A small workshop builds working exhibits to order. A customer who runs open days and trade stands wants a tabletop turret that stores small round sweets and shoots them one at a time, aimed left and right and up and down by its own controller. It should draw visitors, and the works should stay in view.

Children will stand near it. A shot must not hurt, and pressing the stop control must cut every drive without letting the barrel drop. That control has to lie outside the turret's sweep. A catching box comes with it. Everything that sweets touch must be reachable for cleaning with ordinary hand tools. It works indoors, in the dry, for a few hours at a time.

The workshop has filament printers, a laser cutter, welding gear, a lathe, a milling machine, saws and an electronics bench. It can send out for castings, mouldings, bent sheet, springs, plating and circuit boards.

| Need | Target or limit |
|---|---|
| Sweets | round, 12.5 to 14 mm, 1.5 g |
| Store | at least 80 |
| Throw, landing at table height | at least 1.5 m |
| Energy of a sweet | at most 0.05 J |
| Aim sideways | at least 270°, crossed in 4 s |
| Aim upward | level to at least 40° |
| Rate | a shot every 5 s, at any angle |
| Stand | within a 400 mm circle |
| Swept circle, height | 550 mm, 400 mm |
| Mass with catching box | at most 3.5 kg |
| Supply | 12 V, 5 A adapter, 5.5 × 2.1 mm plug |
| Palm on the stop control | 100 N |
| Sideways knock, top of the shooting unit | 30 N, no damage |
| Materials and bought parts | at most 400 euros |
| Volume | 1 a year |

## Design

## What a 1.5 g sweet needs

From a muzzle about 0.22 m up at 45°, a 1.5 m throw needs 3.6 m/s, or 0.01 J in the sweet. The 0.05 J limit is reached at 8.2 m/s. I aim a little above 4 m/s.

| Way to shoot | At the brief's limits | Verdict |
|---|---|---|
| Compressed air | In a 15 mm square bore, a 12.5 mm sweet leaves 102 of 225 mm² open | leaks, speed varies |
| Two spinning wheels | A nip set for 12.5 mm squeezes a 14 mm sweet by 1.5 mm more | scuffs sugar, needs two fast motors |
| Spring plunger | The same stroke for every size | chosen |

## The store turns with the barrel

A store on the fixed stand would need a chute that follows the barrel through 270°. I put store and launcher on one turning deck, on opposite sides of the pan axis: the store 91 mm out, the tilt axis 105 mm out. Two fixed rails then serve the barrel at any pan angle. The price is that the barrel must come level to load.

The cost aim settles the structure. Folded aluminium means outside orders for a single machine. Laser-cut MDF gives 47 pieces from 3 and 4 mm sheet in our own shop. Drain pipe, 110 × 3.2 mm, makes both column and hopper wall.

## Panning without winding up the lead

A slip ring would allow endless turning, which nobody asks for. Three supply wires pass through a 9 mm bore in the pivot instead. The controller stops at ±150°, and rubber bumpers meet at 155°.

Four ball casters at 130 mm radius carry about 24 N. A 6902 bearing centres the deck, and a lock ring keeps it from lifting. Caster friction, taken as 0.1, costs 24 N × 0.1 × 0.13 m = 0.31 N m. Reaching 110°/s in half a second adds about 0.1 N m. A NEMA 17 stepper through 16 and 56 teeth gives an estimated 0.55 N m.

## A barrel that stays up when the power goes

A standard servo sits in the launcher, with its arm fixed to one side plate. The other side runs on a trunnion in a 696 bearing. The launcher is tail-heavy by an estimated 0.2 N m level and 0.42 N m at 45°. The servo, rated 0.6 N m, could hold that, but not once the stop is pressed.

A tension spring of 0.54 N/mm cancels it:
- level: 6.5 N × 30 mm = 0.20 N m
- at 45°: 18 N × 22.7 mm = 0.41 N m

The dead servo's gears need hold only the small remainder.

## Draw, wait, let go

The plunger's spring, 0.15 N/mm, rises from 1 N to 5.5 N over 30 mm: 3.25 N × 0.03 m ≈ 0.1 J. With about 8.5 g of plunger and 1.5 g of sweet, that gives 4.4 m/s before friction.

A drum with two involute teeth draws the plunger back. It needs 5.5 N × 15.5 mm = 0.085 N m, and the 60 rpm gearmotor is rated 0.5 N m. A 60° land on the second tooth holds the plunger back for 0.17 s. The waiting sweet needs under 0.1 s to drop 15 mm, even at 45°. Then the tooth lets go, and a rubber buffer stops the plunger.

The rack needs a slot in one side of the barrel, so that side must not carry the motor alone. A knee on the printed cradle supports the motor plate in front, and the rear plate holds it behind.

## One sweet per quarter turn

A disc with four 16 mm pockets turns over an 18 mm drop hole. A roof keeps the heap off the hole, and a soft wiper brushes spare sweets back. The 15 rpm gearmotor could wreck its own gearbox in a jam, so its bridge is limited to 0.21 A, an estimated 0.45 N m. Its encoder shows a stall, and it backs off. A light barrier counts each sweet out.

The tower is a stack of 3 mm rings on three M4 rods. Fourteen rings surround the outlet. At ±0.2 mm each, they scatter by ±2.8 mm, so the outlet stops 3 mm short of the feed floor.

## Pieces, materials, processes

| Family | Material | Process | What that asks of the shape |
|---|---|---|---|
| Deck, base, plates, rings, pan gear, strap | MDF | laser | flat, tabs in slots with 0.2 mm play |
| Feed floor, hood | food-grade acetal | laser | flat; they wipe clean |
| Lower and upper pipe | PVC | sawn, the lower one drilled | square ends |
| Cradle, drum, plunger, feed disc, cone, outlet, funnel, pinion, stop box | PETG, food-grade where sweets touch it | printed | sloped or bridged roofs, melted-in threads |
| Catching box | food-grade PLA | printed | thin walls, open on one side |
| Pivot, lock ring, housings, trunnion, spring guide | aluminium | turned | round; holes off the axis need a second set-up |
| Liner | aluminium square tube | sawn, milled | the sweet's seat is cut through the port |
| Posts | aluminium tube | sawn | square ends |
| Rails | stainless spring steel | cut | straight |
| Feed hub | brass hexagon | sawn, drilled, tapped | constant section |
| Wiper; buffer | PP; EPDM | laser | flat profiles |
| Springs | spring steel | coiled | - |
| Board | FR4 | etched, placed | - |

Motors, servo, bearings, casters, sensors, converter, switch and screws are bought.

Drain pipe has no food approval, so the cone lines all 66 mm of the upper pipe. A 56 mm cone would leave sweets lying against the top 10 mm; the taller one costs about nine sweets. Cone, disc, outlet, funnel, plunger and catching box are printed in food-grade filament.

## Leads

One carrier board on the rear arm takes every lead. Apart from the two identical Hall switches, no two leads share a socket type and pole count. Four leads cross the tilt joint in open loops. A separate box holds power socket, 2 A fuse and stop switch. Standing loose, it could be pushed into the sweep: the launcher reaches 237 mm from the pan axis. An MDF strap, screwed to base and box, keeps the box's nearest corner at 366 mm. The knob lies 400 mm out, 163 mm beyond the sweep, so a hand on it stays clear even if its fingers reach 150 mm toward the turret.

## Assembly and washing

Base first, with its strap, then deck fittings, launcher, side plates and tower. The deck drops onto the pivot, and the lock ring secures it. The stop box follows: its lug slides under the strap's end, and two screws hold it there.

For washing, the upper pipe lifts off. Three nuts free the hopper, disc, floor and outlet. The liner slides out at the muzzle after one thumb screw, and the plunger comes out behind after two knurled nuts. The funnel is open above for wiping, and comes off after two lock nuts. Floor and outlet carry electrics, so they are wiped, not soaked.

## Check

| Target | Verdict |
|---|---|
| Sweets 12.5 to 14 mm | met for passage, 15 mm at the narrowest; feeding the smallest singly is to be tested |
| Store 80 | to be tested: 0.33 litre at 60% filling holds about 138 |
| Throw 1.5 m | to be tested: about 2 m at 4.2 m/s |
| Energy 0.05 J | to be tested: 0.015 J if sweet and plunger move together, more if the sweet bounces off |
| Sideways 270° | met: 300° |
| Crossed in 4 s | to be tested: 3 s worked |
| Upward 40° | met: 45° |
| Shot every 5 s | to be tested: just over 3 s at 45°, with the return to level |
| Stand 400 mm | met: 360 mm, without the strap and the stop box, which has to lie outside the sweep |
| Swept circle 550 mm | met: 475 mm, over the range sensor |
| Height 400 mm | met: 351 mm |
| Mass 3.5 kg | met as modelled: 3.1 kg, estimated, with an empty store; a full one adds 0.2 kg, and shutter and hold-down come on top, so it must be weighed again with them |
| 12 V, 5 A | met: 3 A at most, 2.8 A for the drives and 0.2 A for the controller |
| Palm, 100 N | to be tested: lid at 19 MPa at most, against about 23 for MDF |
| Knock, 30 N | missed: a steady push tips the turret; to be tested with the base held down: 2.1 N m into a 3 mm plate |
| Barrel stays up | to be tested on the unpowered servo |
| Stop cuts every drive | missed: the power is cut, but a plunger already drawn can still let go |
| Stop outside the sweep | met: 129 mm clear, and the strap holds the box there |
| Cleaning | met, part of it by wiping |
| 400 euros | not costed; MDF, drain pipe, standard drives and no moulds serve it, but all parts have to be priced before release |
| A few hours at a time | not shown: the pan stepper takes 1 A a phase and carries a PETG pinion, so its heat has to be measured over a full run |
| Works in view | met in part: firing drum and rails lie open, but the rings hide the feeder; unless the customer accepts that, the five rings round its disc have to be cut from clear acrylic |

Weak spots that I accept: the pan axis has no encoder, and the turret is not sealed.

Two others must go:
- A steady 30 N push at the motor's top would tip the turret (7 N m against about 3). The base must be held down on all sides: clamps at one table edge would not stop a push toward that edge. How to do that depends on the customer's tables, and whether they may be drilled is for him to say. Base and pivot have to be checked for that push.
- A drawn plunger can still shoot after a stop. A muzzle shutter that springs shut without drive power must hold the sweet back; its weight goes into the balance. What opens it, its lead and the new balance spring have to be worked out.

The model that follows has neither remedy. Both hold up its release, since children will stand near it.

design.py (build123d, millimetres) builds the pieces and their assembly, and ends with product, the parts list, where each made piece names the folder of its shop programs. Its other words: bodies: what moves as one, the first standing still; joins: how the copies of a body hold; joints: a tree, each at 0 in the pose drawn; flexible: thin and springy; stops: copies that meet at the end of a range; couples: gears, screws, belts and cables; followers: pushed along until they touch; springs: their two ends; cables: drawn only; order: each copy with the way it comes from, and how far; show: about six seconds of the product at work; comes_out: pulls right out; beside: lies by the product; yearly: how many are made in a year; spec: the ratings, loads, sizes and flows of such a product; drives: what moves each axis; tools: tool points with their payload. Part 1 of 3:

FILE: design.py
"""A pan-and-tilt turret of laser-cut MDF that stores sweets in a pipe and shoots them one at a time."""
import math

from build123d import *


# Stock and fits
SHEET, THIN = 4, 3  # MDF
PLAY = 0.2  # tabs in slots, printed seats
M2_HOLE, M3_HOLE, M4_HOLE = 2.4, 3.4, 4.5
INSERT_D, INSERT_LEN, INSERT_HOLE_DEPTH = 4, 4, 6  # M3 heat-set insert
NUTS = {2: (4, 1.6), 3: (5.5, 2.4), 4: (7, 3.2), 8: (13, 4), 12: (15, 4)}  # ISO 4032, M8 to ISO 4035, M12 a panel nut: across flats, height
LOCK_NUT_H = {3: 4, 4: 5}  # ISO 10511
WASHERS = {3: (3.2, 9, 0.8), 4: (4.3, 9, 0.8)}  # M3 to ISO 7093, M4 to ISO 7089: bore, outside, thickness
THUMB_NUT, THUMB_NUT_NECK, THUMB_SCREW_HEAD = (12, 6.9), (6, 3.9), (9, 4)  # knurled, M3: across, height
LEAD_IN = 0.4
PRESSURE_ANGLE, BACKLASH = 20, 0.2
MAGNET_D, MAGNET_H = 6, 3
HALL_SIZE, HALL_PITCH = (25, 11, 3), 17  # flange-mount Hall switch
CLIP_PAD, CLIP_HOOK, CLIP_GAP, CLIP_T = 12, 7, 2.2, 0.7  # adhesive cable clip
SWEET_D = 14  # bore and feeder take sweets of 12.5 to 14

# Base
DISC_R = 180
FOOT_D, FOOT_H, FOOT_R, FEET = 12, 4, 135, 6
BASE_TOP = FOOT_H + SHEET
TIE_HOLE_D, TIE_HOLE_R, TIE_HOLE_ANGLE, TIE_HOLE_STEP = 8, 146, 205, 10
SUPPLY_SLOT, SUPPLY_SLOT_Y, BASE_CLIP_Y, DECK_CLIP_Y = (20, 9), 152, 80, 33
P_CLIP_Y, P_CLIP_BORE, P_CLIP_W, P_CLIP_T, P_CLIP_REACH = 171, 4, 9, 1, 8  # grips the supply lead at the base's rim

# Deck
DECK_GAP = 18
DECK_Z = BASE_TOP + DECK_GAP
DECK_TOP = DECK_Z + SHEET
WING_W, TONGUE_W = 128, 122
CASTER_R, CASTER_PITCH, CASTER_FLANGE, CASTER_CUP_D, CASTER_BALL = 130, 30, 2, 18, 12
CASTERS = [(0, -CASTER_R), (0, CASTER_R), (-CASTER_R, 0), (CASTER_R, 0)]
CASTER_SCREWS = [(x, y + side * CASTER_PITCH / 2) for x, y in CASTERS for side in (-1, 1)]

# Pan joint: a pinion walks round a fixed gear, 3.5 to 1
PAN_MODULE, PAN_GEAR_TEETH, PAN_PINION_TEETH, PAN_SHIFT = 2, 56, 16, 0.3
PAN_MOTOR_Y = -PAN_MODULE * (PAN_GEAR_TEETH + PAN_PINION_TEETH) / 2
PAN_RANGE, PAN_STOP = 150, 155  # the controller's limit, and where the bumpers meet
PAN_BUMPER_D, PAN_BUMPER_H, PAN_BUMPER_FLOOR, PAN_BUMPER_R = 14, 12, 3, 102
PAN_BUMPER_SWING = PAN_STOP + 2 * math.degrees(math.asin(PAN_BUMPER_D / 2 / PAN_BUMPER_R))
PAN_BUMPER_ANGLES = (90 + PAN_BUMPER_SWING, 90 - PAN_BUMPER_SWING)  # two on the base; the third hangs under the deck's rear arm
HOME_ANGLE = 90 + PAN_RANGE  # the magnet lies at the end of the range, so the search for it always runs anticlockwise
GEAR_PLAY, GEAR_SCREW_R, HOME_R = 0.8, 32, 46
HOME_SLOT, HOME_SLOT_Y = (14, 6), 59
PINION_Z, PINION_FACE, PINION_HUB_D, PINION_H, PINION_SCREW_Z = BASE_TOP + 1, 8, 18, 17, 12
PAN_BEARING = (15, 19.2, 28, 7)  # 6902: bore, inner ring, outside, width
PIVOT_BORE, PIVOT_SPIGOT_D, PIVOT_SPIGOT_H, PIVOT_FLANGE_D, PIVOT_FLANGE_H = 9, 16, 3.5, 44, 5
PIVOT_SHOULDER_D, PIVOT_END_D, PIVOT_SCREW_R = 18, 14.9, 16
PIVOT_SHOULDER_H = DECK_GAP - PAN_BEARING[3]
LOCK_D, LOCK_NOSE_H, LOCK_H, LOCK_SCREW_Z = 23, 1, 11, 7.5
PIVOT_H = DECK_GAP + LOCK_H
HOUSING_D, HOUSING_LIP, HOUSING_LIP_D, HOUSING_SCREW_R = 50, 1.5, 25, 20
NEMA_SIDE, NEMA_PITCH, NEMA_PILOT, NEMA_SHAFT, NEMA_FLAT = 42.3, 31, 22, 5, 2  # NEMA 17; the flat from the axis
NEMA_BELL, NEMA_STACK, NEMA_SHAFT_LEN, NEMA_TAIL = 8.5, 17, 20, 14

# Tower
PIPE_X, PIPE_D, PIPE_WALL, PIPE_RIM = -91, 110, 3.2, 351  # drain pipe 110 x 3.2 to EN 1401: its bore may be 102.4 to 103.9
PIPE_BORE = PIPE_D - 2 * PIPE_WALL
PIPE_SEAT_D, PIPE_RING_D, PIPE_RING_W = 110.6, 102, 5
PIPE_HOLE_D, PIPE_HOLE_Z, PIPE_HOLE_ANGLE = 20, 40, 40
GROMMET_D, GROMMET_BORE, GROMMET_LIP = 24, 15, 1.5
COLLAR_D, COLLAR_BORE, COLLAR_Z = 128, 100, 201
LOW_RINGS, GAP_RINGS, DISC_RINGS = 5, 14, 5
OUTLET_Z = COLLAR_Z + (2 + LOW_RINGS) * THIN  # over the seat ring, the low rings and the outlet ring
FLOOR_Z = OUTLET_Z + GAP_RINGS * THIN
HOOD_Z = FLOOR_Z + (1 + DISC_RINGS) * THIN
HOPPER_Z = HOOD_Z + THIN
COLLAR_TOP = HOPPER_Z + THIN
LOWER_PIPE_LEN, UPPER_PIPE_LEN = COLLAR_Z + THIN - DECK_TOP, PIPE_RIM - HOPPER_Z
ROD_R, ROD_ANGLES, ROD_LEN, ROD_TOP = 60, (-58, 62, 182), 290, 309

# Feeder: a four-pocket disc carries one sweet at a time under a springy wiper to the outlet
POCKETS, POCKET_R, POCKET_D, POCKET_LEAD = 4, 32, 16, 1
FEED_DISC_D, FEED_DISC_H, FEED_DISC_LIFT, FEED_PEAK_H, FEED_PEAK_D = 84, 12, 2.5, 20, 6
HUB_FLATS, HUB_H, HUB_SCREW_Z = 12, 9, 4
HUB_Z = FLOOR_Z + THIN + FEED_DISC_LIFT
FEED_MOTOR_D, FEED_MOTOR_LEN, FEED_MOTOR_PITCH, FEED_BOSS_D = 25, 66, 17, 7  # 25 mm gearmotor
FEED_SHAFT_D, FEED_SHAFT_FLAT, FEED_SHAFT_LEN = 4, 1.5, 12.5
MOUTH_D, CONE_D, CONE_THROAT_D, CONE_H, CONE_FLARE_Z, CONE_WALL = 86, 101.6, 82, UPPER_PIPE_LEN, 30, 2.4  # the cone lines the upper pipe to its rim
CONE_SCREW_R, CONE_SCREWS = 46.5, 3
WIPER_X, WIPER_T, WIPER_W, WIPER_FREE, WIPER_HELD, WIPER_CHEEK = 14, 0.5, 89, 17, 6, 2.4  # it hangs 3.5 over the disc, +-1 with the MDF
WIPER_FLAP, WIPER_SLIT, WIPER_ARCH, WIPER_SWING = (19, 36), 1.5, 9, 16  # a flap reaches from and to, across
OUTLET_W, DROP_D, OUTLET_BORE, ELBOW_H, LIP_LEN, LIP_DROP, LIP_T = 22, 18, 16, 31, 44, 3, 11
OUTLET_GAP, OUTLET_SCREWS = 3, (-6, 10)  # the gap under the feed floor takes up the 14 rings' +-2.8
GATE_AT, GATE_DROP, LED_D = 12, 5, 3  # a light barrier across the outlet counts the sweets
RAIL_D, RAIL_LEN, RAIL_FROM, RAIL_GAUGE, RAIL_DROP, RAIL_SLOPE = 3, 79, 24, 12, 9, 20

# Tilt stand
TILT_X, TILT_Z, TILT_RANGE = 105, 103, 45
STAND_Y = 26  # inner faces
STAND_R, STAND_HEAD_R, STAND_SHOULDER_DROP = 33, 17.5, 41
STAND_H = TILT_Z - DECK_TOP
STAND_TAB, STAND_TAB_X, T_SLOT_LEN, T_NUT_Z = 12, 23, 13, 5
BRIDGE_Z, BRIDGE_TAB, BRIDGE_TAB_X = 63, 7, 12.5
BUMPER_H, BUMPERS = 6, [(-10, -6), (-10, 12)]  # on the bridge: the end stop at 46 degrees
SERVO_CASE, SERVO_OFFSET, SERVO_HOLES = (40.5, 20, 35.5), 10.25, (49.5, 10)  # standard-size servo
SERVO_DEPTH, SERVO_EAR, SERVO_EAR_LEN, SERVO_SPLINE_D, SERVO_SPLINE_TOP = 27.5, 2.5, 54.5, 5.9, 14
HORN_HEAD_D, HORN_TIP_D, HORN_LEN, HORN_T, HORN_HUB_D, HORN_HUB_H, HORN_SCREWS = 12, 6.5, 27, 2.5, 9, 4.5, (20, 27)
CRADLE_Y, CRADLE_W, CRADLE_BACK, CRADLE_FRONT, CRADLE_NOSE = -14.5, 35, -41, 19.5, 13
CRADLE_SCREWS, CRADLE_WINDOWS, CRADLE_WINDOW = (-27, 5), (-5, 5), (7, 10, 8)
SERVO_LEAD_AT, SERVO_LEAD_SLOT = SERVO_DEPTH - 4, (14, 7)
TILT_BEARING = (6, 8.9, 15, 5)  # 696
TRUNNION_D, TRUNNION_SUNK = 8.5, 1
TRUNNION_SHOULDER = STAND_Y + SHEET - (CRADLE_Y + CRADLE_W) + TRUNNION_SUNK
TRUNNION_LEN = TRUNNION_SHOULDER + TILT_BEARING[3] - PLAY
CAP_D, CAP_LIP, CAP_LIP_D, CAP_PITCH = 32, 1.5, 12.5, 24

# Balance spring behind the far side plate: it carries the tail-heavy launcher, which so stays put without power
BALANCE_Y, BALANCE_UPPER, BALANCE_LOWER = 36, (30, 0), (27, -58)  # the posts, from the tilt axis
BALANCE_D, BALANCE_WIRE, BALANCE_COILS, BALANCE_FREE = 9, 1, 37, 50  # 0.54 N/mm: 0.2 N m level, 0.42 at 45 degrees
BALANCE_LUG_D, BALANCE_LUG_T = 12, 7
ANCHOR_D, ANCHOR_GROOVE_D, ANCHOR_GROOVE_W, ANCHOR_HEAD, ANCHOR_STUD = 6, 4, 2, 1.5, 12  # the hook passes over the head and drops into the groove
BALANCE_FITTED = math.dist(BALANCE_UPPER, BALANCE_LOWER) + ANCHOR_GROOVE_D  # inside the hooks

# Barrel; places along it count from the breech, heights from the bore's axis
BREECH_X, BORE_Z, BARREL_LEN, BARREL_H = 26, 148, 200, 32
LINER, LINER_WALL, LINER_FROM, LINER_TO = 18, 1.5, -THIN, 206  # square tube
LINER_SCREW_AT, LINER_SCREW_Z, LINER_SCREW_LEN = 108, 5.5, 5  # in a corner of the bore, clear of the sweet
BORE = LINER - 2 * LINER_WALL
BARREL_IN = LINER + PLAY
BARREL_UP = LINER / 2 + THIN
BARREL_DOWN = BARREL_H - BARREL_UP
PORT_AT, PORT_D, SEAT_D, SEAT_DEPTH, ROOF_FROM = 52, 16, 5, 0.7, 65.5
ROOF_GAP = 0.3  # the roof stands clear of the liner, which slides out under it
KEY_HOLE_D, KEY_HOLE_AT = 3, TILT_X - BREECH_X + CRADLE_SCREWS[1]  # over the front cradle screw; the rear one lies under the port
FINGER, ROOF_FINGERS, FLOOR_FINGERS, TOP_TABS, TOP_TAB = 14, (85, 130, 175), (20, 85, 130, 175), (11, 28), 10
END_TAB, END_TAB_Z, BREECH_TAB_Z = 6, -15, 6
DUCT_Z, DUCT_MOUTH, DUCT_SLOT, DUCT_SLOT_AT = -13.5, (14, 5), (20, 5), 152  # both pass the ranger's plug
BARREL_CLIP_AT, BARREL_CLIP_Z = 78, 3
RANGER_Y, RANGER_Z, RANGER_BOARD, RANGER_CAN_D, RANGER_CAN_PITCH, RANGER_BACK = -25, 6, (20, 45, 1.6), 16, 26, 3  # HC-SR04
HEADER_PITCH, HEADER_PIN, HEADER_PIN_LEN, HEADER_PLUG_LEN, HEADER_CONTACT = 2.54, 0.64, 6, 14, 0.6  # its right-angle header points away from the barrel
MUZZLE_RIM = 3.5
FUNNEL_FROM, FUNNEL_TO, FUNNEL_W, FUNNEL_H, FUNNEL_WALL = 8, 64, 24, 39, 1.6
FUNNEL_EAR_T, FUNNEL_EAR_RIM = 5, 5
FUNNEL_GAP = 1  # between its neck and the liner, for the +-0.8 of two MDF sheets and the print

# Firing drive: two involute teeth draw the plunger back 30 mm against 5.5 N, a land holds it while the sweet drops in, and lets it go
GEAR_AT, GEAR_Y = 27, -32
SECTOR_BASE_R, SECTOR_ROOT_R, SECTOR_UNDERCUT, SECTOR_BACK = 15.5, 13.2, 4, 10
SECTOR_TEETH = ((0, 6), (67, 60))  # where each begins, clockwise from +X, and its land, in degrees
RACK_TEETH = ((26.5, -17.6), (44.5, -18))  # square flank and tip; the first is met past the line of centres, where friction does not cock the plunger
RACK_H, RACK_ROOT_Y, RACK_LAND, TAIL_Y = 7, -12.3, 2, -8
PLUNGER_AT, PLUNGER_LEN, PLUNGER_SIDE, PLUNGER_BORE, PLUNGER_HEAD = 31.5, 41, BORE - 3 * PLAY, 9.8, 4
FIN_WINDOW_W, FIN_WINDOW_Y = 12, -13.5
RACK_SLOT_H, RACK_SLOT_Z = RACK_H + 1.6, (RACK_H - PLUNGER_SIDE) / 2
RACK_SLOT_LEN, RACK_SLOT_R, MILL_DEPTH = 52, 3, 2
BUFFER_AT, BUFFER_LEN, BUFFER_H, BUFFER_T, BUFFER_ROOM, BUFFER_FOOT = RACK_TEETH[-1][0], 12, 10, 10, 2.4, 3  # a shot's 80 mJ squeeze it by a fifth
BUFFER_Y = -LINER / 2 - PLAY
BREECH_CAP, BREECH_SCREWS = (46, 22), [(-17.5, 5.5), (17.5, -5.5)]
BREECH_CAP_AT = -THIN - NUTS[3][1]  # its inner face, on the nuts that fix its two screws
GUIDE_FLANGE_H, GUIDE_D, GUIDE_LEN, GUIDE_THREAD = 5, 7, 38, 7
SPRING_D, SPRING_WIRE, SPRING_COILS, SPRING_FREE = 9, 0.6, 15, 76
SPRING_AT = BREECH_CAP_AT + GUIDE_FLANGE_H
SPRING_FITTED = PLUNGER_AT + PLUNGER_LEN - PLUNGER_HEAD - SPRING_AT
PLUNGER_TRAVEL = PLUNGER_AT - SPRING_AT

# Motor cage
PLATE_Z = BORE_Z + BARREL_UP
PLATE_TOP = PLATE_Z + THIN
POST_D, POST_WALL, POST_LEN, CAGE_SCREW_LEN = 5, 0.8, 54, 70
TRAY_Z = PLATE_Z - POST_LEN - THIN
NEAR_POSTS = [(2.5, -52), (49, -52)]
FAR_POSTS = [(7.5, 17.5), (30, 17.5)]
POSTS = NEAR_POSTS + FAR_POSTS
CAGE_NEAR, CAGE_FAR, CAGE_BACK, CAGE_FRONT = -57, 23, -7, 56
CHEEK_FROM, CHEEK_TO, CHEEK_Y, CHEEK_FOOT_Z = 45, 60, -23, 115  # on the cradle, beside the barrel
KNEE_T, KNEE_Y, KNEE_TIP_H, KNEE_SCREWS = 9, -47, 10, (-19, -42)  # from the cheek, under the motor plate's front edge
KNEE_AT = CAGE_FRONT - KNEE_T / 2
TRAY_NOTCH, TRAY_FRONT = (29, -34.5, -22), 36  # clears the near side plate
REAR_NEAR, REAR_TABS, REAR_TAB = -47, (-34, 6), 14
GEARBOX_D, GEARBOX_LEN, CAN_D, CAN_LEN = 36, 42, 33, 34
FIRE_TERMINAL_X, FIRE_TERMINAL_PITCH, FIRE_TERMINAL_H = 6, 18, 3  # solder tags on the can's end
FIRE_PILOT_D, FIRE_SCREW_R, FIRE_SHAFT_D, FIRE_SHAFT_FLAT, FIRE_SHAFT_LEN = 20, 14, 6, 2.5, 22
DRUM_D, DRUM_Z, DRUM_H, DRUM_WALL = 38, 112, 45, 5
SECTOR_Z, SECTOR_FACE = BORE_Z + RACK_SLOT_Z - DRUM_Z - 5, 10
DRUM_SCREW_ANGLE, DRUM_SCREW_Z, DRUM_SCREW_LEN = 170, 145, 8
DRUM_FLAT = FIRE_SHAFT_FLAT + DRUM_SCREW_LEN
PARK_ANGLE, PARK_Z = 235, 121  # the magnet passes the switch 55 degrees before rest, and the motor coasts in

# Electronics on the rear arm
SHELF_SIZE, SHELF_AT, SHELF_POST_LEN = (92, 94), (14, 113), 14
SHELF_Z = DECK_TOP + SHELF_POST_LEN
BOARD_SIZE, BOARD_T, BOARD_HOLES, BOARD_POST_LEN = (80, 84), 1.6, (72, 76), 4
BOARD_Z = SHELF_Z + THIN + BOARD_POST_LEN
BOARD_TOP = BOARD_Z + BOARD_T
SHELF_SCREWS = [(SHELF_AT[0] + i * BOARD_HOLES[0] / 2, SHELF_AT[1] + j * BOARD_HOLES[1] / 2) for i in (-1, 1) for j in (-1, 1)]
PH, XH, VH = 2, 2.5, 3.96  # pitches of the JST sockets: for sensors, drives and the supply
# Each lead has a series and pole count of its own, but for the two Hall switches, which are wired alike. Converter and gate leave their fifth pole empty.
SOCKETS = {  # on the board: x, y, poles, pitch
    "supply": (-25, -34, 3, VH), "pan": (-10, -35, 4, XH), "home": (4.5, -35, 3, PH), "converter": (19, -35, 5, XH),
    "feed": (-27, -23, 6, XH), "ranger": (-8, -23, 4, PH), "park": (6, -23, 3, PH), "servo": (19, -23, 3, XH), "fire": (31, -23, 2, XH),
    "gate": (-30, 29, 5, PH)}
PLUGS = {  # series, width beyond the pins, depth, height, offset from the pins
    PH: ("PH", 2.4, 3, 7, 0.55), XH: ("XH", 3.4, 4.2, 8, 0.5), VH: ("VH", 2.4, 5.2, 12, 1.4)}
PLUG_Z = BOARD_TOP + 0.8
PLUG_KINDS = {"Power plug": (3, VH), "Two-pole plug": (2, XH), "Three-pole plug": (3, XH), "Four-pole plug": (4, XH), "Five-pole plug": (5, XH), "Six-pole plug": (6, XH),
              "Small three-pole plug": (3, PH), "Small four-pole plug": (4, PH), "Small five-pole plug": (5, PH)}
CONVERTER_SIZE, CONVERTER_AT, CONVERTER_PITCH, CONVERTER_EAR = (46, 27, 13), (14, 83), 54, 2

# Stop box: on a strap from the base, so far outside the barrel's sweep that a hand on the knob stays clear; with power socket, fuse and stop switch
STOP_AT, STOP_BOX, STOP_WALL, STOP_END, STOP_THREAD = (-125, 380), (80, 48, 40), 2.4, 8, 16
STOP_TOP = STOP_BOX[2] + SHEET
STOP_SCREW_PITCH, STOP_PORT_Z = STOP_BOX[0] - STOP_END, 14
STOP_PORTS = {"jack": (-1, -11, 8), "fuse": (-1, 10, 12), "gland": (1, 0, 12)}  # which end, y, thread; the jack is a 5.5 x 2.1 socket
FUSE_HOLDER_LEN = 28
STRAP_W, STRAP_FROM, STRAP_LUG = 40, 98, 16  # it begins outside the casters' track
STRAP_BASE_SCREWS = [(-137, 106), (-113, 130)]
STRAP_SCREWS = [(STOP_AT[0] + side * 12, STOP_AT[1] - (STOP_BOX[1] + STRAP_LUG) / 2) for side in (-1, 1)]

# Catcher
CATCHER_SIZE, CATCHER_X, CATCHER_WALL = (58, 82, 232), 269, 1.2
CATCHER_FLOOR = (8, 4)  # thickness at the mouth and at the back

ON_FLOOR = (Align.CENTER, Align.CENTER, Align.MIN)
HANGING = (Align.CENTER, Align.CENTER, Align.MAX)
FROM_LEFT = (Align.MIN, Align.CENTER)


def polar(r, angle):
    return r * math.cos(math.radians(angle)), r * math.sin(math.radians(angle))


def four(r):
    """Four places on a circle, on the diagonals."""
    return [polar(r, 45 + 90 * k) for k in range(4)]


def pair(middle, pitch):
    return [(middle[0] + side * pitch / 2, middle[1]) for side in (-1, 1)]


def involute(base, r):
    """How many degrees the involute of that base circle has come round at radius r."""
    angle = math.acos(min(base / r, 1))
    return math.degrees(math.tan(angle) - angle)


def gear_sketch(module, teeth, shift=0.0):
    """An involute spur gear with a tooth on +X."""
    alpha, pitch = math.radians(PRESSURE_ANGLE), module * teeth / 2
    base, tip, root = pitch * math.cos(alpha), pitch + module * (1 + shift), pitch - module * (1.25 - shift)
    thickness = module * (math.pi / 2 + 2 * shift * math.tan(alpha)) - BACKLASH
    half = lambda r: math.degrees(thickness / (2 * pitch)) + involute(base, pitch) - involute(base, r)
    foot = max(base, root)
    flank = (foot, (foot + tip) / 2, tip)
    with BuildSketch(mode=Mode.PRIVATE) as tooth:
        with BuildLine():
            for side in (-1, 1):
                Line(polar(root - 1, side * half(foot)), polar(foot, side * half(foot)))
                ThreePointArc(*[polar(r, side * half(r)) for r in flank])
            ThreePointArc(polar(tip, -half(tip)), (tip, 0), polar(tip, half(tip)))
            Line(polar(root - 1, -half(foot)), polar(root - 1, half(foot)))
        make_face()
    with BuildSketch(mode=Mode.PRIVATE) as gear:
        Circle(root)
        add([tooth.sketch.rotate(Axis.Z, -360 * k / teeth) for k in range(teeth)])
    return gear.sketch


def sector_tooth(start, land):
    """An undercut involute tooth for a square rack tooth: it pushes straight along the bore. Its land lies on the drum's rim."""
    base, tip = SECTOR_BASE_R, DRUM_D / 2
    corner = -start - involute(base, tip)
    with BuildSketch(mode=Mode.PRIVATE) as tooth:
        with BuildLine():
            ThreePointArc(*[polar(r, -start - involute(base, r)) for r in (base, (2 * base + tip) / 3, tip)])
            ThreePointArc(*[polar(tip, corner - land * k / 2) for k in range(3)])
            Polyline(polar(tip, corner - land), polar(SECTOR_ROOT_R - PLAY, corner - land - SECTOR_BACK), (0, 0),
                     polar(SECTOR_ROOT_R - PLAY, -start - SECTOR_UNDERCUT), polar(base, -start))
        make_face()
    return tooth.sketch


def d_sketch(d, flat, angle=0):
    """A round with one flat, which lies that far from the axis toward the angle."""
    with BuildSketch(mode=Mode.PRIVATE) as shape:
        Circle(d / 2)
        with Locations((flat, 0)):
            Rectangle(d, d, align=FROM_LEFT, mode=Mode.SUBTRACT)
    return shape.sketch.rotate(Axis.Z, angle)


def collar_sketch(bore=0):
    """One layer of the collar, with the holes for its three rods."""
    with BuildSketch(mode=Mode.PRIVATE) as layer:
        Circle(COLLAR_D / 2)
        if bore:
            Circle(bore / 2, mode=Mode.SUBTRACT)
        with Locations(*[polar(ROD_R, a) for a in ROD_ANGLES]):
            Circle(M4_HOLE / 2, mode=Mode.SUBTRACT)
    return layer.sketch


def tube(d, wall, length):
    with BuildPart(mode=Mode.PRIVATE) as part:
        Cylinder(d / 2, length, align=ON_FLOOR)
        Cylinder(d / 2 - wall, length, align=ON_FLOOR, mode=Mode.SUBTRACT)
    return part.part


def rim(part, d, z):
    """The round edges of that diameter about the Z axis, at that height."""
    circles = part.edges().filter_by(GeomType.CIRCLE)
    return circles.filter_by(lambda e: abs(2 * e.radius - d) < 0.01 and (e.arc_center - Vector(0, 0, z)).length < 0.01)


# ---------------------------------------------------------------- base and pan joint

def make_base():
    with BuildPart() as base:
        with BuildSketch():
            Circle(DISC_R)
            Circle((PIVOT_SPIGOT_D + PLAY) / 2, mode=Mode.SUBTRACT)
            with Locations(*four(PIVOT_SCREW_R), *four(GEAR_SCREW_R), *[polar(PAN_BUMPER_R, a) for a in PAN_BUMPER_ANGLES], (P_CLIP_REACH, P_CLIP_Y), *STRAP_BASE_SCREWS):
                Circle(M3_HOLE / 2, mode=Mode.SUBTRACT)
            with Locations(polar(TIE_HOLE_R, TIE_HOLE_ANGLE), polar(TIE_HOLE_R, TIE_HOLE_ANGLE + TIE_HOLE_STEP)):
                Circle(TIE_HOLE_D / 2, mode=Mode.SUBTRACT)
            with Locations((0, SUPPLY_SLOT_Y)):
                SlotOverall(*SUPPLY_SLOT, rotation=90, mode=Mode.SUBTRACT)
        extrude(amount=SHEET)
    return base.part


def make_pan_gear():
    """One of two layers, round the pivot's flange."""
    with BuildPart() as gear:
        extrude(gear_sketch(PAN_MODULE, PAN_GEAR_TEETH, -PAN_SHIFT), SHEET)
        Hole((PIVOT_FLANGE_D + GEAR_PLAY) / 2)
        with Locations(*four(GEAR_SCREW_R)):
            Hole(M3_HOLE / 2)
        with Locations(polar(HOME_R, HOME_ANGLE)):
            Hole((MAGNET_D + PLAY / 2) / 2)
    return gear.part


def make_pivot():
    """Hollow, for the supply lead; the journal takes a 6902 bearing."""
    with BuildPart() as pivot:
        Cylinder(PIVOT_SPIGOT_D / 2, PIVOT_SPIGOT_H, align=HANGING)
        Cylinder(PIVOT_FLANGE_D / 2, PIVOT_FLANGE_H, align=ON_FLOOR)
        Cylinder(PIVOT_SHOULDER_D / 2, PIVOT_SHOULDER_H, align=ON_FLOOR)
        Cylinder(PAN_BEARING[0] / 2, DECK_GAP, align=ON_FLOOR)
        Cylinder(PIVOT_END_D / 2, PIVOT_H, align=ON_FLOOR)
        Hole(PIVOT_BORE / 2)
        ends = [(PIVOT_SPIGOT_D, -PIVOT_SPIGOT_H), (PIVOT_BORE, -PIVOT_SPIGOT_H), (PIVOT_FLANGE_D, PIVOT_FLANGE_H), (PIVOT_END_D, PIVOT_H), (PIVOT_BORE, PIVOT_H)]
        chamfer([e for d, z in ends for e in rim(pivot, d, z)], LEAD_IN)
        with Locations(*four(PIVOT_SCREW_R)):
            Hole(3 / 2)
    return pivot.part


def make_lock_ring():
    """Set on the pivot above the bearing's inner ring, it keeps the deck from lifting; with it off, the deck comes away whole."""
    with BuildPart() as ring:
        Cylinder(PIVOT_SHOULDER_D / 2, LOCK_NOSE_H, align=ON_FLOOR)
        with Locations((0, 0, LOCK_NOSE_H)):
            Cylinder(LOCK_D / 2, LOCK_H - LOCK_NOSE_H, align=ON_FLOOR)
        Hole(PAN_BEARING[0] / 2)
        chamfer(rim(ring, LOCK_D, LOCK_H) + rim(ring, PAN_BEARING[0], 0), LEAD_IN)
        with Locations(Plane.YZ.shift_origin((0, 0, LOCK_SCREW_Z))):
            Cylinder(3 / 2, LOCK_D, align=ON_FLOOR, mode=Mode.SUBTRACT)
    return ring.part


def make_bearing_housing():
    """Clamps the 6902 bearing's outer ring between its lip and the deck."""
    with BuildPart() as housing:
        Cylinder(HOUSING_D / 2, PAN_BEARING[3] + HOUSING_LIP, align=HANGING)
        Hole(HOUSING_LIP_D / 2)
        Hole(PAN_BEARING[2] / 2, PAN_BEARING[3])
        chamfer(rim(housing, PAN_BEARING[2], 0) + rim(housing, HOUSING_D, -PAN_BEARING[3] - HOUSING_LIP), LEAD_IN)
        with Locations(*four(HOUSING_SCREW_R)):
            Hole(3 / 2)
    return housing.part


def make_pan_pinion():
    with BuildPart() as pinion:
        extrude(gear_sketch(PAN_MODULE, PAN_PINION_TEETH, PAN_SHIFT), PINION_FACE)
        with BuildSketch():
            add(d_sketch(PINION_HUB_D, PINION_HUB_D / 2 - 0.5))
        extrude(amount=PINION_H)
        extrude(d_sketch(NEMA_SHAFT + PLAY, NEMA_FLAT + PLAY / 2), PINION_H, mode=Mode.SUBTRACT)
        with Locations(Plane.YZ.shift_origin((0, 0, PINION_SCREW_Z))):
            Cylinder(INSERT_D / 2, PINION_HUB_D, align=ON_FLOOR, mode=Mode.SUBTRACT)
    return pinion.part


def make_deck():
    """A cross cut from a disc: tower on the left arm, launcher on the right, pan motor in front, electronics behind."""
    with BuildPart() as deck:
        with BuildSketch():
            Rectangle(2 * DISC_R + 1, WING_W)
            Rectangle(TONGUE_W, 2 * DISC_R + 1)
            Circle(DISC_R, mode=Mode.INTERSECT)
            Circle(HOUSING_LIP_D / 2, mode=Mode.SUBTRACT)
            with Locations((0, PAN_MOTOR_Y)):  # NEMA 17 face
                Circle(NEMA_PILOT / 2 + PLAY, mode=Mode.SUBTRACT)
                with GridLocations(NEMA_PITCH, NEMA_PITCH, 2, 2):
                    Circle(M3_HOLE / 2, mode=Mode.SUBTRACT)
            with Locations(*four(HOUSING_SCREW_R), *CASTER_SCREWS, *SHELF_SCREWS, (0, PAN_BUMPER_R)):
                Circle(M3_HOLE / 2, mode=Mode.SUBTRACT)
            for middle, pitch in (((0, HOME_R), HALL_PITCH), (CONVERTER_AT, CONVERTER_PITCH)):
                with Locations(middle), GridLocations(pitch, 0, 2, 1):
                    Circle(M3_HOLE / 2, mode=Mode.SUBTRACT)
            with Locations((0, HOME_SLOT_Y)):
                SlotOverall(*HOME_SLOT, rotation=90, mode=Mode.SUBTRACT)
            with Locations((PIPE_X, 0)), Locations(*[polar(ROD_R, a) for a in ROD_ANGLES]):
                Circle(M4_HOLE / 2, mode=Mode.SUBTRACT)
            with Locations((TILT_X, 0)), GridLocations(0, 2 * STAND_Y + SHEET, 1, 2):
                Circle(M3_HOLE / 2, mode=Mode.SUBTRACT)
                with GridLocations(2 * STAND_TAB_X, 0, 2, 1):
                    Rectangle(STAND_TAB + PLAY, SHEET + PLAY, mode=Mode.SUBTRACT)
        extrude(amount=SHEET)
    return deck.part


# ---------------------------------------------------------------- tower and feeder

def make_pipe_ring():
    """Glued on the deck, it locates the lower pipe by its bore."""
    with BuildPart() as ring:
        with BuildSketch():
            Circle(PIPE_RING_D / 2)
            Circle(PIPE_RING_D / 2 - PIPE_RING_W, mode=Mode.SUBTRACT)
        extrude(amount=SHEET)
    return ring.part


def make_lower_pipe():
    with BuildPart() as pipe:
        add(tube(PIPE_D, PIPE_WALL, LOWER_PIPE_LEN))
        with Locations(Plane.YZ.shift_origin((0, 0, PIPE_HOLE_Z))):  # for the feed motor's lead
            Cylinder(PIPE_HOLE_D / 2, PIPE_D, align=ON_FLOOR, mode=Mode.SUBTRACT)
    return pipe.part


def make_upper_pipe():
    """Stands over the hopper cone in the top seat ring, and lifts off by hand to bare the top nuts."""
    with BuildPart() as pipe:
        add(tube(PIPE_D, PIPE_WALL, UPPER_PIPE_LEN))
    return pipe.part


def make_seat_ring():
    """The collar's first and last layer, each round a pipe's end."""
    with BuildPart() as ring:
        extrude(collar_sketch(PIPE_SEAT_D), THIN)
    return ring.part


def make_collar_ring():
    with BuildPart() as ring:
        extrude(collar_sketch(COLLAR_BORE), THIN)
    return ring.part


def make_outlet_ring():
    """A collar ring with a tongue, on which the outlet is screwed."""
    with BuildPart() as ring:
        with BuildSketch():
            add(collar_sketch(COLLAR_BORE))
            with Locations((POCKET_R - OUTLET_W / 2, 0)):
                Rectangle(COLLAR_BORE / 2 - POCKET_R + OUTLET_W / 2 + 1, OUTLET_W, align=FROM_LEFT)
            with Locations(*[(POCKET_R + x, 0) for x in OUTLET_SCREWS]):
                Circle(M3_HOLE / 2, mode=Mode.SUBTRACT)
        extrude(amount=THIN)
    return ring.part


def make_gap_ring():
    """A collar ring that is open for the outlet."""
    with BuildPart() as ring:
        with BuildSketch():
            add(collar_sketch(COLLAR_BORE))
            Rectangle(COLLAR_D, OUTLET_W + PLAY, align=FROM_LEFT, mode=Mode.SUBTRACT)
        extrude(amount=THIN)
    return ring.part


def make_feed_floor():
    with BuildPart() as floor:
        with BuildSketch():
            add(collar_sketch())
            Circle((FEED_BOSS_D + PLAY) / 2, mode=Mode.SUBTRACT)
            with GridLocations(0, FEED_MOTOR_PITCH, 1, 2):
                Circle(M3_HOLE / 2, mode=Mode.SUBTRACT)
            with Locations((POCKET_R, 0)):
                Circle(DROP_D / 2, mode=Mode.SUBTRACT)
        extrude(amount=THIN)
    return floor.part


def make_hood():
    """Carries the hopper cone. Its mouth is wider than the disc, so no edge of it crosses the pockets."""
    with BuildPart() as hood:
        with BuildSketch():
            add(collar_sketch(MOUTH_D))
            with PolarLocations(CONE_SCREW_R, CONE_SCREWS):
                Circle(M3_HOLE / 2, mode=Mode.SUBTRACT)
        extrude(amount=THIN)
    return hood.part


def make_feed_disc():
    """Sits on the hexagon hub, captive under the hopper cone. Its peak stirs the heap and sheds the last sweets onto the pockets."""
    with BuildPart() as disc:
        Cylinder(FEED_DISC_D / 2, FEED_DISC_H, align=ON_FLOOR)
        with PolarLocations(POCKET_R, POCKETS):
            Hole(POCKET_D / 2)
        chamfer(disc.edges().group_by(Axis.Z)[-1].sort_by(SortBy.LENGTH)[:POCKETS], POCKET_LEAD)
        with Locations((0, 0, FEED_DISC_H)):
            Cone(POCKET_R - POCKET_D / 2 - POCKET_LEAD - PLAY, FEED_PEAK_D / 2, FEED_PEAK_H, align=ON_FLOOR)
        with BuildSketch():
            RegularPolygon(HUB_FLATS / 2 + PLAY, 6, major_radius=False, rotation=30)
        extrude(amount=HUB_H, mode=Mode.SUBTRACT)
    return disc.part


def make_feed_hub():
    """Takes the motor's stall torque off the 4 mm D shaft; its set screw also sets the disc's height."""
    with BuildPart() as hub:
        with BuildSketch():
            RegularPolygon(HUB_FLATS / 2, 6, major_radius=False)
            Circle(FEED_SHAFT_D / 2, mode=Mode.SUBTRACT)
        extrude(amount=HUB_H)
        with Locations(Plane.ZX.shift_origin((0, 0, HUB_SCREW_Z))):
            Cylinder(3 / 2, HUB_FLATS, align=ON_FLOOR, mode=Mode.SUBTRACT)
    return hub.part


def make_hopper_cone():
    """Leads the sweets onto the pockets' circle. Its roof keeps the heap off the drop hole, and holds the wiper 3.5 clear of the disc."""
    outside, throat, eave, ridge = CONE_D / 2, CONE_THROAT_D / 2, WIPER_X - WIPER_CHEEK, WIPER_FREE + WIPER_HELD + 1
    bore, back = outside - CONE_WALL, WIPER_X + WIPER_T + WIPER_CHEEK
    with BuildPart() as cone:
        with BuildSketch(Plane.XZ):  # the roof
            Polygon((eave, WIPER_FREE), (back, WIPER_FREE), (back, ridge + 3), (outside, CONE_H - 1), (outside, CONE_H), (bore, CONE_H), (eave, ridge), align=None)
        extrude(amount=outside, both=True)
        Cylinder(outside - 1, CONE_H, align=ON_FLOOR, mode=Mode.INTERSECT)
        with BuildSketch(Plane.XZ):
            Polygon((throat, 0), (outside, 0), (outside, CONE_H), (bore, CONE_H), (bore, CONE_FLARE_Z), (throat, WIPER_FREE - 1), align=None)
        revolve(axis=Axis.Z)
        chamfer(rim(cone, CONE_D, CONE_H), 2 * LEAD_IN)
        with Locations((WIPER_X + WIPER_T / 2, 0)):  # the wiper's slot, closed by the hood
            Box(WIPER_T + 2 * PLAY, WIPER_W + 2 * PLAY, WIPER_FREE + WIPER_HELD, align=ON_FLOOR, mode=Mode.SUBTRACT)
        with Locations((WIPER_X + WIPER_T, 0)):  # room for its flaps to fold back
            Box(WIPER_SWING, 2 * WIPER_FLAP[1] + WIPER_SLIT, WIPER_FREE, align=(Align.MIN, Align.CENTER, Align.MIN), mode=Mode.SUBTRACT)
        with PolarLocations(CONE_SCREW_R, CONE_SCREWS):
            Cylinder(INSERT_D / 2, INSERT_HOLE_DEPTH, align=ON_FLOOR, mode=Mode.SUBTRACT)
    return cone.part


def make_wiper():
    """Two slippery flaps brush spare sweets off the pockets, either way round, and fold over one that is half in; its legs stand on the hood."""
    inner, outer = WIPER_FLAP
    standing = (Align.CENTER, Align.MIN)
    with BuildPart() as wiper:
        with BuildSketch():
            Rectangle(WIPER_W, WIPER_FREE + WIPER_HELD, align=standing)
            Rectangle(2 * inner, WIPER_ARCH, align=standing, mode=Mode.SUBTRACT)  # over the disc's peak
            with Locations(*[(side * x, 0) for side in (-1, 1) for x in (inner - WIPER_SLIT / 2, outer + WIPER_SLIT / 2)]):
                SlotOverall(2 * WIPER_FREE, WIPER_SLIT, rotation=90, mode=Mode.SUBTRACT)
        extrude(amount=WIPER_T)
    return wiper.part


def make_outlet():
    """The elbow under the drop hole; its lip holds the two rails. Origin: on its sole, under the drop hole."""
    height, skin, half = GAP_RINGS * THIN - OUTLET_GAP, COLLAR_D / 2 - POCKET_R - 0.5, OUTLET_W / 2
    fall = Plane(origin=(0, 0, ELBOW_H), x_dir=(0, 1, 0), z_dir=Vector(1, 0, 0).rotate(Axis.Y, RAIL_SLOPE))
    with BuildPart() as outlet:
        with BuildSketch(Plane.XZ) as profile:
            Polygon((-half, 0), (skin, 0), (skin, height), (-half, height), align=None)
            with Locations(Location((0, ELBOW_H), -RAIL_SLOPE)), Locations((0, -LIP_DROP - LIP_T / 2)):
                Rectangle(LIP_LEN, LIP_T, align=FROM_LEFT)
            fillet(profile.vertices().filter_by_position(Axis.X, skin - 0.1, skin + 0.1).filter_by_position(Axis.Y, 1, height - 1), 2)
        extrude(amount=half, both=True)
        with Locations((0, 0, ELBOW_H)):
            Cylinder(DROP_D / 2, height, align=ON_FLOOR, mode=Mode.SUBTRACT)
            Sphere(DROP_D / 2 + PLAY, mode=Mode.SUBTRACT)
        with Locations(fall):
            Cone(DROP_D / 2, OUTLET_BORE / 2, LIP_LEN / 2, align=ON_FLOOR, mode=Mode.SUBTRACT)
            Cylinder(OUTLET_BORE / 2, LIP_LEN, align=ON_FLOOR, mode=Mode.SUBTRACT)
        with Locations(fall), Locations(*[(side * RAIL_GAUGE / 2, -RAIL_DROP, RAIL_FROM) for side in (-1, 1)]):
            Cylinder((RAIL_D + PLAY) / 2, LIP_LEN, align=ON_FLOOR, mode=Mode.SUBTRACT)
        with Locations(fall), Locations(Location((0, -GATE_DROP, GATE_AT), (0, 90, 0))):  # the light barrier
            Cylinder((LED_D + PLAY) / 2, OUTLET_W, mode=Mode.SUBTRACT)
        with Locations((0, 0, height)):  # a lead-in, across the gap under the drop hole
            Cone(DROP_D / 2 - 0.5, DROP_D / 2 + 1, 3, align=HANGING, mode=Mode.SUBTRACT)
        with Locations(*[(x, 0) for x in OUTLET_SCREWS]):
            Cylinder(INSERT_D / 2, INSERT_HOLE_DEPTH, align=ON_FLOOR, mode=Mode.SUBTRACT)
    return outlet.part


def make_rail():
    """One of two wires on which a sweet rolls from the outlet; they end over the funnel while the barrel is level."""
    with BuildPart() as rail:
        Cylinder(RAIL_D / 2, RAIL_LEN, align=ON_FLOOR)
    return rail.part


# ---------------------------------------------------------------- tilt joint

def stand_sketch():
    """A side plate about the tilt axis, with tabs and a T-slot for the deck, and slots for the bridge."""
    flats, nut_h = NUTS[3]
    with BuildSketch(mode=Mode.PRIVATE) as plate:
        Circle(STAND_HEAD_R)
        Rectangle(2 * STAND_HEAD_R, STAND_SHOULDER_DROP, align=(Align.CENTER, Align.MAX))
        with Locations((0, -STAND_SHOULDER_DROP)):
            Circle(STAND_R)
            Rectangle(2 * STAND_R, STAND_H - STAND_SHOULDER_DROP, align=(Align.CENTER, Align.MAX))
        fillet(plate.vertices().filter_by_position(Axis.Y, -STAND_HEAD_R, -1), 6)
        with Locations((0, -STAND_H)):
            Rectangle(2 * STAND_R, SHEET, align=(Align.CENTER, Align.MAX), mode=Mode.SUBTRACT)
            with GridLocations(2 * STAND_TAB_X, 0, 2, 1):
                Rectangle(STAND_TAB, SHEET, align=(Align.CENTER, Align.MAX))
            Rectangle(3 + PLAY, T_SLOT_LEN, align=(Align.CENTER, Align.MIN), mode=Mode.SUBTRACT)
        with Locations((0, T_NUT_Z - STAND_H)):
            Rectangle(flats + PLAY, nut_h + PLAY, align=(Align.CENTER, Align.MIN), mode=Mode.SUBTRACT)
        with Locations((0, BRIDGE_Z + SHEET / 2 - TILT_Z)), GridLocations(2 * BRIDGE_TAB_X, 0, 2, 1):
            Rectangle(BRIDGE_TAB + PLAY, SHEET + PLAY, mode=Mode.SUBTRACT)
    return plate.sketch


def make_near_stand():
    """Carries the servo's arm, so that the servo's case swings with the launcher."""
    with BuildPart() as stand:
        extrude(stand_sketch(), SHEET)
        Hole((HORN_HUB_D + PLAY) / 2)
        with Locations(*[(0, -drop) for drop in HORN_SCREWS]):
            Hole(M2_HOLE / 2)
    return stand.part


def make_far_stand():
    with BuildPart() as stand:
        extrude(stand_sketch(), SHEET)
        Hole(CAP_LIP_D / 2)
        with Locations(*pair((0, 0), CAP_PITCH), BALANCE_LOWER):
            Hole(M3_HOLE / 2)
    return stand.part


def make_bridge():
    with BuildPart() as bridge:
        with BuildSketch():
            Rectangle(2 * BRIDGE_TAB_X + BRIDGE_TAB, 2 * STAND_Y)
            with GridLocations(2 * BRIDGE_TAB_X, 0, 2, 1):
                Rectangle(BRIDGE_TAB, 2 * (STAND_Y + SHEET))
        extrude(amount=SHEET)
    return bridge.part


def make_bearing_cap():
    """Clamps the 696 bearing to the far side plate; with cap, trunnion and servo arm off, the launcher lifts out."""
    with BuildPart() as cap:
        Cylinder(CAP_D / 2, TILT_BEARING[3] + CAP_LIP, align=HANGING)
        Hole(CAP_LIP_D / 2)
        Hole(TILT_BEARING[2] / 2, TILT_BEARING[3])
        chamfer(rim(cap, TILT_BEARING[2], 0) + rim(cap, CAP_D, -TILT_BEARING[3] - CAP_LIP), LEAD_IN)
        with GridLocations(CAP_PITCH, 0, 2, 1):
            Hole(M3_HOLE / 2)
    return cap.part


def make_trunnion():
    with BuildPart() as trunnion:
        Cylinder(TRUNNION_D / 2, TRUNNION_SHOULDER, align=ON_FLOOR)
        Cylinder(TILT_BEARING[0] / 2, TRUNNION_LEN, align=ON_FLOOR)
        Hole(M3_HOLE / 2)
        chamfer(rim(trunnion, TRUNNION_D, 0) + rim(trunnion, TILT_BEARING[0], TRUNNION_LEN), LEAD_IN)
    return trunnion.part


SERVO_SCREWS = [(-SERVO_OFFSET + i * SERVO_HOLES[0] / 2, j * SERVO_HOLES[1] / 2) for i in (-1, 1) for j in (-1, 1)]


def make_cradle():
    """Holds the servo under the barrel. Its cheek houses the buffer, and its knee carries the motor plate past the barrel's slotted side.

    Origin: the tilt axis, on the face that the servo's ears bear on."""
    length, width, _ = SERVO_CASE
    top, plate, foot, breech = BORE_Z - BARREL_DOWN - TILT_Z, PLATE_Z - TILT_Z, CHEEK_FOOT_Z - TILT_Z, BREECH_X - TILT_X
    inner, outer, tip = CRADLE_Y + BARREL_IN / 2 + THIN + PLAY, CRADLE_Y - CHEEK_Y, CRADLE_Y - KNEE_Y
    with BuildPart() as cradle:
        with BuildSketch():
            Polygon((CRADLE_BACK, -width / 2), (CRADLE_FRONT, -width / 2), (CRADLE_FRONT, width / 2), (CRADLE_NOSE, top), (CRADLE_BACK, top), align=None)
        extrude(amount=-CRADLE_W)
        fillet(cradle.edges().filter_by(Axis.Z).group_by(Axis.Y)[0], 2)
        with BuildSketch(Plane.YZ.offset(breech + CHEEK_FROM)):
            Polygon((foot, inner), (plate, inner), (plate, outer), (foot, outer), align=None)
        extrude(amount=CHEEK_TO - CHEEK_FROM)
        with BuildSketch(Plane.YZ.offset(breech + KNEE_AT)):
            Polygon((foot, outer), (plate, outer), (plate, tip), (plate - KNEE_TIP_H, tip), align=None)
        extrude(amount=KNEE_T / 2, both=True)
        with Locations((breech + BUFFER_AT, BORE_Z + RACK_SLOT_Z - TILT_Z, CRADLE_Y - BUFFER_Y)):
            Box(BUFFER_LEN, BUFFER_H + BUFFER_ROOM, BUFFER_T + 2 * PLAY, align=(Align.MIN, Align.CENTER, Align.MIN), mode=Mode.SUBTRACT)
        with Locations(*[Location((breech + KNEE_AT, plate, CRADLE_Y - y), (-90, 0, 0)) for y in KNEE_SCREWS]):
            Hole(INSERT_D / 2, INSERT_HOLE_DEPTH)
        with BuildSketch(Plane.XY.offset(-CRADLE_W)), Locations(BALANCE_UPPER):  # the lug for the balance spring
            Circle(BALANCE_LUG_D / 2)
            Rectangle(BALANCE_UPPER[0] - CRADLE_NOSE, BALANCE_LUG_D, align=(Align.MAX, Align.CENTER))
            Circle(M3_HOLE / 2, mode=Mode.SUBTRACT)
        extrude(amount=BALANCE_LUG_T)
        with Locations((-SERVO_OFFSET, 0)):
            Box(length + 2 * PLAY, width + 2 * PLAY, SERVO_DEPTH + 0.5, align=HANGING, mode=Mode.SUBTRACT)
        with Locations((0, -width / 2, -SERVO_LEAD_AT)):  # open below, so that the servo slides in with its lead on
            Box(CRADLE_FRONT, *SERVO_LEAD_SLOT, align=(Align.MIN, Align.MIN, Align.CENTER), mode=Mode.SUBTRACT)
        with Locations(*[(x, (top + width / 2) / 2) for x in CRADLE_WINDOWS]):
            Box(*CRADLE_WINDOW, align=HANGING, mode=Mode.SUBTRACT)
        with Locations(*SERVO_SCREWS):
            Hole(INSERT_D / 2, INSERT_HOLE_DEPTH + 1)
        with Locations(*[Location((x, top, CRADLE_Y), (-90, 0, 0)) for x in CRADLE_SCREWS]):
            Hole(INSERT_D / 2, INSERT_HOLE_DEPTH + 1)
        with Locations(Location((0, 0, -CRADLE_W), (180, 0, 0))):
            CounterBoreHole(INSERT_D / 2, (TRUNNION_D + PLAY) / 2, TRUNNION_SUNK, CRADLE_W - SERVO_DEPTH)
    return cradle.part


def make_balance_spring():
    with BuildPart() as spring:
        add(tube(BALANCE_D, BALANCE_WIRE, BALANCE_FITTED))
    return spring.part


# ---------------------------------------------------------------- barrel

def barrel_side_sketch():
    """Notched for roof and floor, tabbed into the motor plate, the rear plate and the muzzle plate."""
    with BuildSketch(mode=Mode.PRIVATE) as side:
        with Locations((0, -BARREL_DOWN)):
            Rectangle(BARREL_LEN, BARREL_H, align=(Align.MIN, Align.MIN))
        with Locations(*[(x, LINER / 2 + ROOF_GAP + THIN / 2) for x in ROOF_FINGERS], *[(x, THIN / 2 - BARREL_DOWN) for x in FLOOR_FINGERS]):
            Rectangle(FINGER + PLAY, THIN, mode=Mode.SUBTRACT)
        with Locations(*[(x, BARREL_UP + THIN / 2) for x in TOP_TABS]):
            Rectangle(TOP_TAB, THIN)
        with Locations((BARREL_LEN, END_TAB_Z), (-THIN, END_TAB_Z), (-THIN, BREECH_TAB_Z)):
            Rectangle(THIN, END_TAB, align=FROM_LEFT)
    return side.sketch


def make_near_side():
    with BuildPart() as side:
        with BuildSketch():
            add(barrel_side_sketch())
            with Locations((0, RACK_SLOT_Z)):
                Rectangle(BUFFER_AT, RACK_SLOT_H, align=FROM_LEFT, mode=Mode.SUBTRACT)
            with Locations((BUFFER_AT, RACK_SLOT_Z)):  # its shoulders keep the buffer from following the rack
                Rectangle(BUFFER_LEN, BUFFER_H + BUFFER_ROOM, align=FROM_LEFT, mode=Mode.SUBTRACT)
        extrude(amount=THIN)
    return side.part


def make_far_side():
    with BuildPart() as side:
        with BuildSketch():
            add(barrel_side_sketch())
            with Locations((DUCT_SLOT_AT, DUCT_Z)):  # the ranger's lead runs under the liner
                SlotOverall(*DUCT_SLOT, mode=Mode.SUBTRACT)
            with Locations((LINER_SCREW_AT, LINER_SCREW_Z)):
                Circle(M3_HOLE / 2, mode=Mode.SUBTRACT)
        extrude(amount=THIN)
    return side.part


def make_barrel_roof():
    with BuildPart() as roof:
        with BuildSketch():
            with Locations((ROOF_FROM, 0)):
                Rectangle(BARREL_LEN - ROOF_FROM, BARREL_IN, align=FROM_LEFT)
            with Locations(*[(x, 0) for x in ROOF_FINGERS]):
                Rectangle(FINGER, BARREL_IN + 2 * THIN)
            with Locations((KEY_HOLE_AT, 0)):
                Circle(KEY_HOLE_D / 2, mode=Mode.SUBTRACT)
        extrude(amount=THIN)
    return roof.part


def make_barrel_floor():
    with BuildPart() as floor:
        with BuildSketch():
            Rectangle(BARREL_LEN, BARREL_IN, align=FROM_LEFT)
            with Locations(*[(x, 0) for x in FLOOR_FINGERS]):
                Rectangle(FINGER, BARREL_IN + 2 * THIN)
            with Locations(*[(TILT_X - BREECH_X + x, 0) for x in CRADLE_SCREWS]):
                Circle(M3_HOLE / 2, mode=Mode.SUBTRACT)
        extrude(amount=THIN)
    return floor.part

def make_liner():
    """The bore: a port on top, a slot for the rack, and a blind dimple in which the sweet rests. With its one screw out, it slides out at the muzzle for washing."""
    with BuildPart() as liner:
        with BuildSketch(Plane.YZ.offset(LINER_FROM)):
            Rectangle(LINER, LINER)
            Rectangle(BORE, BORE, mode=Mode.SUBTRACT)
        extrude(amount=LINER_TO - LINER_FROM)
        with Locations((PORT_AT, 0, LINER / 2)):
            Hole(PORT_D / 2, MILL_DEPTH)
            Hole(SEAT_D / 2, LINER - LINER_WALL + SEAT_DEPTH)
        with Locations(Location((LINER_SCREW_AT, LINER / 2, LINER_SCREW_Z), (-90, 0, 0))):
            Hole(3 / 2, MILL_DEPTH)
        with BuildSketch(Plane.XZ.offset(LINER / 2)), Locations((0, RACK_SLOT_Z)):
            RectangleRounded(2 * RACK_SLOT_LEN, RACK_SLOT_H, RACK_SLOT_R)
        extrude(amount=-MILL_DEPTH, mode=Mode.SUBTRACT)
    return liner.part


def make_muzzle_plate():
    """Ties the barrel's end together and carries the ranger beside it."""
    half = BARREL_IN / 2 + THIN + MUZZLE_RIM
    with BuildPart() as plate:
        with BuildSketch():
            with Locations((0, (BARREL_UP - BARREL_DOWN - 2) / 2)):
                RectangleRounded(2 * half, BARREL_H + 2, 2)
            with Locations((RANGER_Y, RANGER_Z)):
                RectangleRounded(RANGER_CAN_D + 2 * MUZZLE_RIM, RANGER_CAN_PITCH + RANGER_CAN_D + 2 * MUZZLE_RIM, 3)
                with GridLocations(0, RANGER_CAN_PITCH, 1, 2):
                    Circle((RANGER_CAN_D + PLAY) / 2, mode=Mode.SUBTRACT)
            Rectangle(BARREL_IN, BARREL_IN, mode=Mode.SUBTRACT)
            with Locations((0, END_TAB_Z)), GridLocations(BARREL_IN + THIN, 0, 2, 1):
                Rectangle(THIN + PLAY, END_TAB + PLAY, mode=Mode.SUBTRACT)
        extrude(amount=THIN)
    return plate.part


def make_funnel():
    """Catches a sweet from the rails; its neck ends just over the liner's port. Origin: the port, on the motor plate."""
    middle, length = (FUNNEL_FROM + FUNNEL_TO) / 2 - PORT_AT, FUNNEL_TO - FUNNEL_FROM
    with BuildPart() as funnel:
        with BuildSketch(), Locations((middle, 0)):
            RectangleRounded(length, FUNNEL_W, 4)
        extrude(amount=FUNNEL_H)
        Box(LINER, LINER, 2 * THIN - FUNNEL_GAP, align=HANGING)
        chamfer(funnel.edges().group_by(Axis.Z)[0], LEAD_IN)
        (back, y), (front, _) = FAR_POSTS
        with BuildSketch(), Locations(((back + front) / 2 - PORT_AT, y + FUNNEL_EAR_RIM)):  # the ear, under the far cage screws' nuts
            RectangleRounded(front - back + 2 * FUNNEL_EAR_RIM, y + FUNNEL_EAR_RIM, 3, align=(Align.CENTER, Align.MAX))
        extrude(amount=FUNNEL_EAR_T)
        with Locations(*[(x - PORT_AT, y) for x, y in FAR_POSTS]):
            Hole(M3_HOLE / 2)
        with BuildSketch():
            RectangleRounded(PORT_D, PORT_D, 7)
        with BuildSketch(Plane.XY.offset(FUNNEL_H)), Locations((middle, 0)):
            RectangleRounded(length - 2 * FUNNEL_WALL, FUNNEL_W - 2 * FUNNEL_WALL, 4 - FUNNEL_WALL)
        loft(mode=Mode.SUBTRACT)
        with BuildSketch():
            RectangleRounded(PORT_D, PORT_D, 7)
        extrude(amount=-2 * THIN, mode=Mode.SUBTRACT)
    return funnel.part


# ---------------------------------------------------------------- firing drive

def cage_holes_sketch():
    """What motor plate and tray share: holes for the cage screws, slots for the rear plate."""
    with BuildSketch(mode=Mode.PRIVATE) as holes:
        with Locations(*POSTS):
            Circle(M3_HOLE / 2)
        with Locations(*[(-THIN / 2, y) for y in REAR_TABS]):
            Rectangle(THIN + PLAY, REAR_TAB + PLAY)
    return holes.sketch


def make_motor_plate():
    lobe, half = FUNNEL_TO + 1, BARREL_IN / 2 + THIN + MUZZLE_RIM
    with BuildPart() as plate:
        with BuildSketch():
            Polygon((-THIN, CAGE_NEAR), (CAGE_FRONT, CAGE_NEAR), (CAGE_FRONT, -half), (lobe, -half), (lobe, CAGE_FAR),
                    (CAGE_BACK, CAGE_FAR), (CAGE_BACK, REAR_NEAR), align=None)
            add(cage_holes_sketch(), mode=Mode.SUBTRACT)
            with Locations((GEAR_AT, GEAR_Y)):
                Circle((FIRE_PILOT_D + PLAY) / 2, mode=Mode.SUBTRACT)
                with Locations(*four(FIRE_SCREW_R)):
                    Circle(M3_HOLE / 2, mode=Mode.SUBTRACT)
            with Locations(*[(x, 0) for x in TOP_TABS]), GridLocations(0, BARREL_IN + THIN, 1, 2):
                Rectangle(TOP_TAB + PLAY, THIN + PLAY, mode=Mode.SUBTRACT)
            with Locations((PORT_AT, 0)):
                Rectangle(BARREL_IN, BARREL_IN, mode=Mode.SUBTRACT)
            with Locations(*[(KNEE_AT, y) for y in KNEE_SCREWS]):
                Circle(M3_HOLE / 2, mode=Mode.SUBTRACT)
        extrude(amount=THIN)
    return plate.part


def make_tray():
    notch, near, far = TRAY_NOTCH
    with BuildPart() as tray:
        with BuildSketch():
            Polygon((-THIN, CAGE_NEAR), (CAGE_FRONT, CAGE_NEAR), (CAGE_FRONT, near), (notch, near), (notch, far), (TRAY_FRONT, far),
                    (TRAY_FRONT, CAGE_FAR), (CAGE_BACK, CAGE_FAR), (CAGE_BACK, REAR_NEAR), align=None)
            add(cage_holes_sketch(), mode=Mode.SUBTRACT)
        extrude(amount=THIN)
    return tray.part


def make_rear_plate():
    """Ties both sides of the barrel to motor plate and tray, and carries the liner's end; the plunger comes out through it."""
    middle = BARREL_UP - POST_LEN / 2
    with BuildPart() as plate:
        with BuildSketch():
            with Locations((REAR_NEAR, middle)):
                Rectangle(CAGE_FAR - REAR_NEAR, POST_LEN, align=FROM_LEFT)
            with Locations(*[(y, middle) for y in REAR_TABS]):
                Rectangle(REAR_TAB, POST_LEN + 2 * THIN)
            Rectangle(BARREL_IN, BARREL_IN, mode=Mode.SUBTRACT)
            with Locations((0, END_TAB_Z), (0, BREECH_TAB_Z)), GridLocations(BARREL_IN + THIN, 0, 2, 1):
                Rectangle(THIN + PLAY, END_TAB + PLAY, mode=Mode.SUBTRACT)
            with Locations(*BREECH_SCREWS):
                Circle(M3_HOLE / 2, mode=Mode.SUBTRACT)
            with Locations((0, DUCT_Z)):
                SlotOverall(*DUCT_MOUTH, mode=Mode.SUBTRACT)
            with Locations((FIN_WINDOW_Y, RACK_SLOT_Z)):  # room for the rack
                Rectangle(FIN_WINDOW_W, RACK_SLOT_H, mode=Mode.SUBTRACT)
            with Locations((GEAR_Y, PARK_Z - BORE_Z)), GridLocations(HALL_PITCH, 0, 2, 1):
                Circle(M3_HOLE / 2, mode=Mode.SUBTRACT)
        extrude(amount=THIN)
    return plate.part
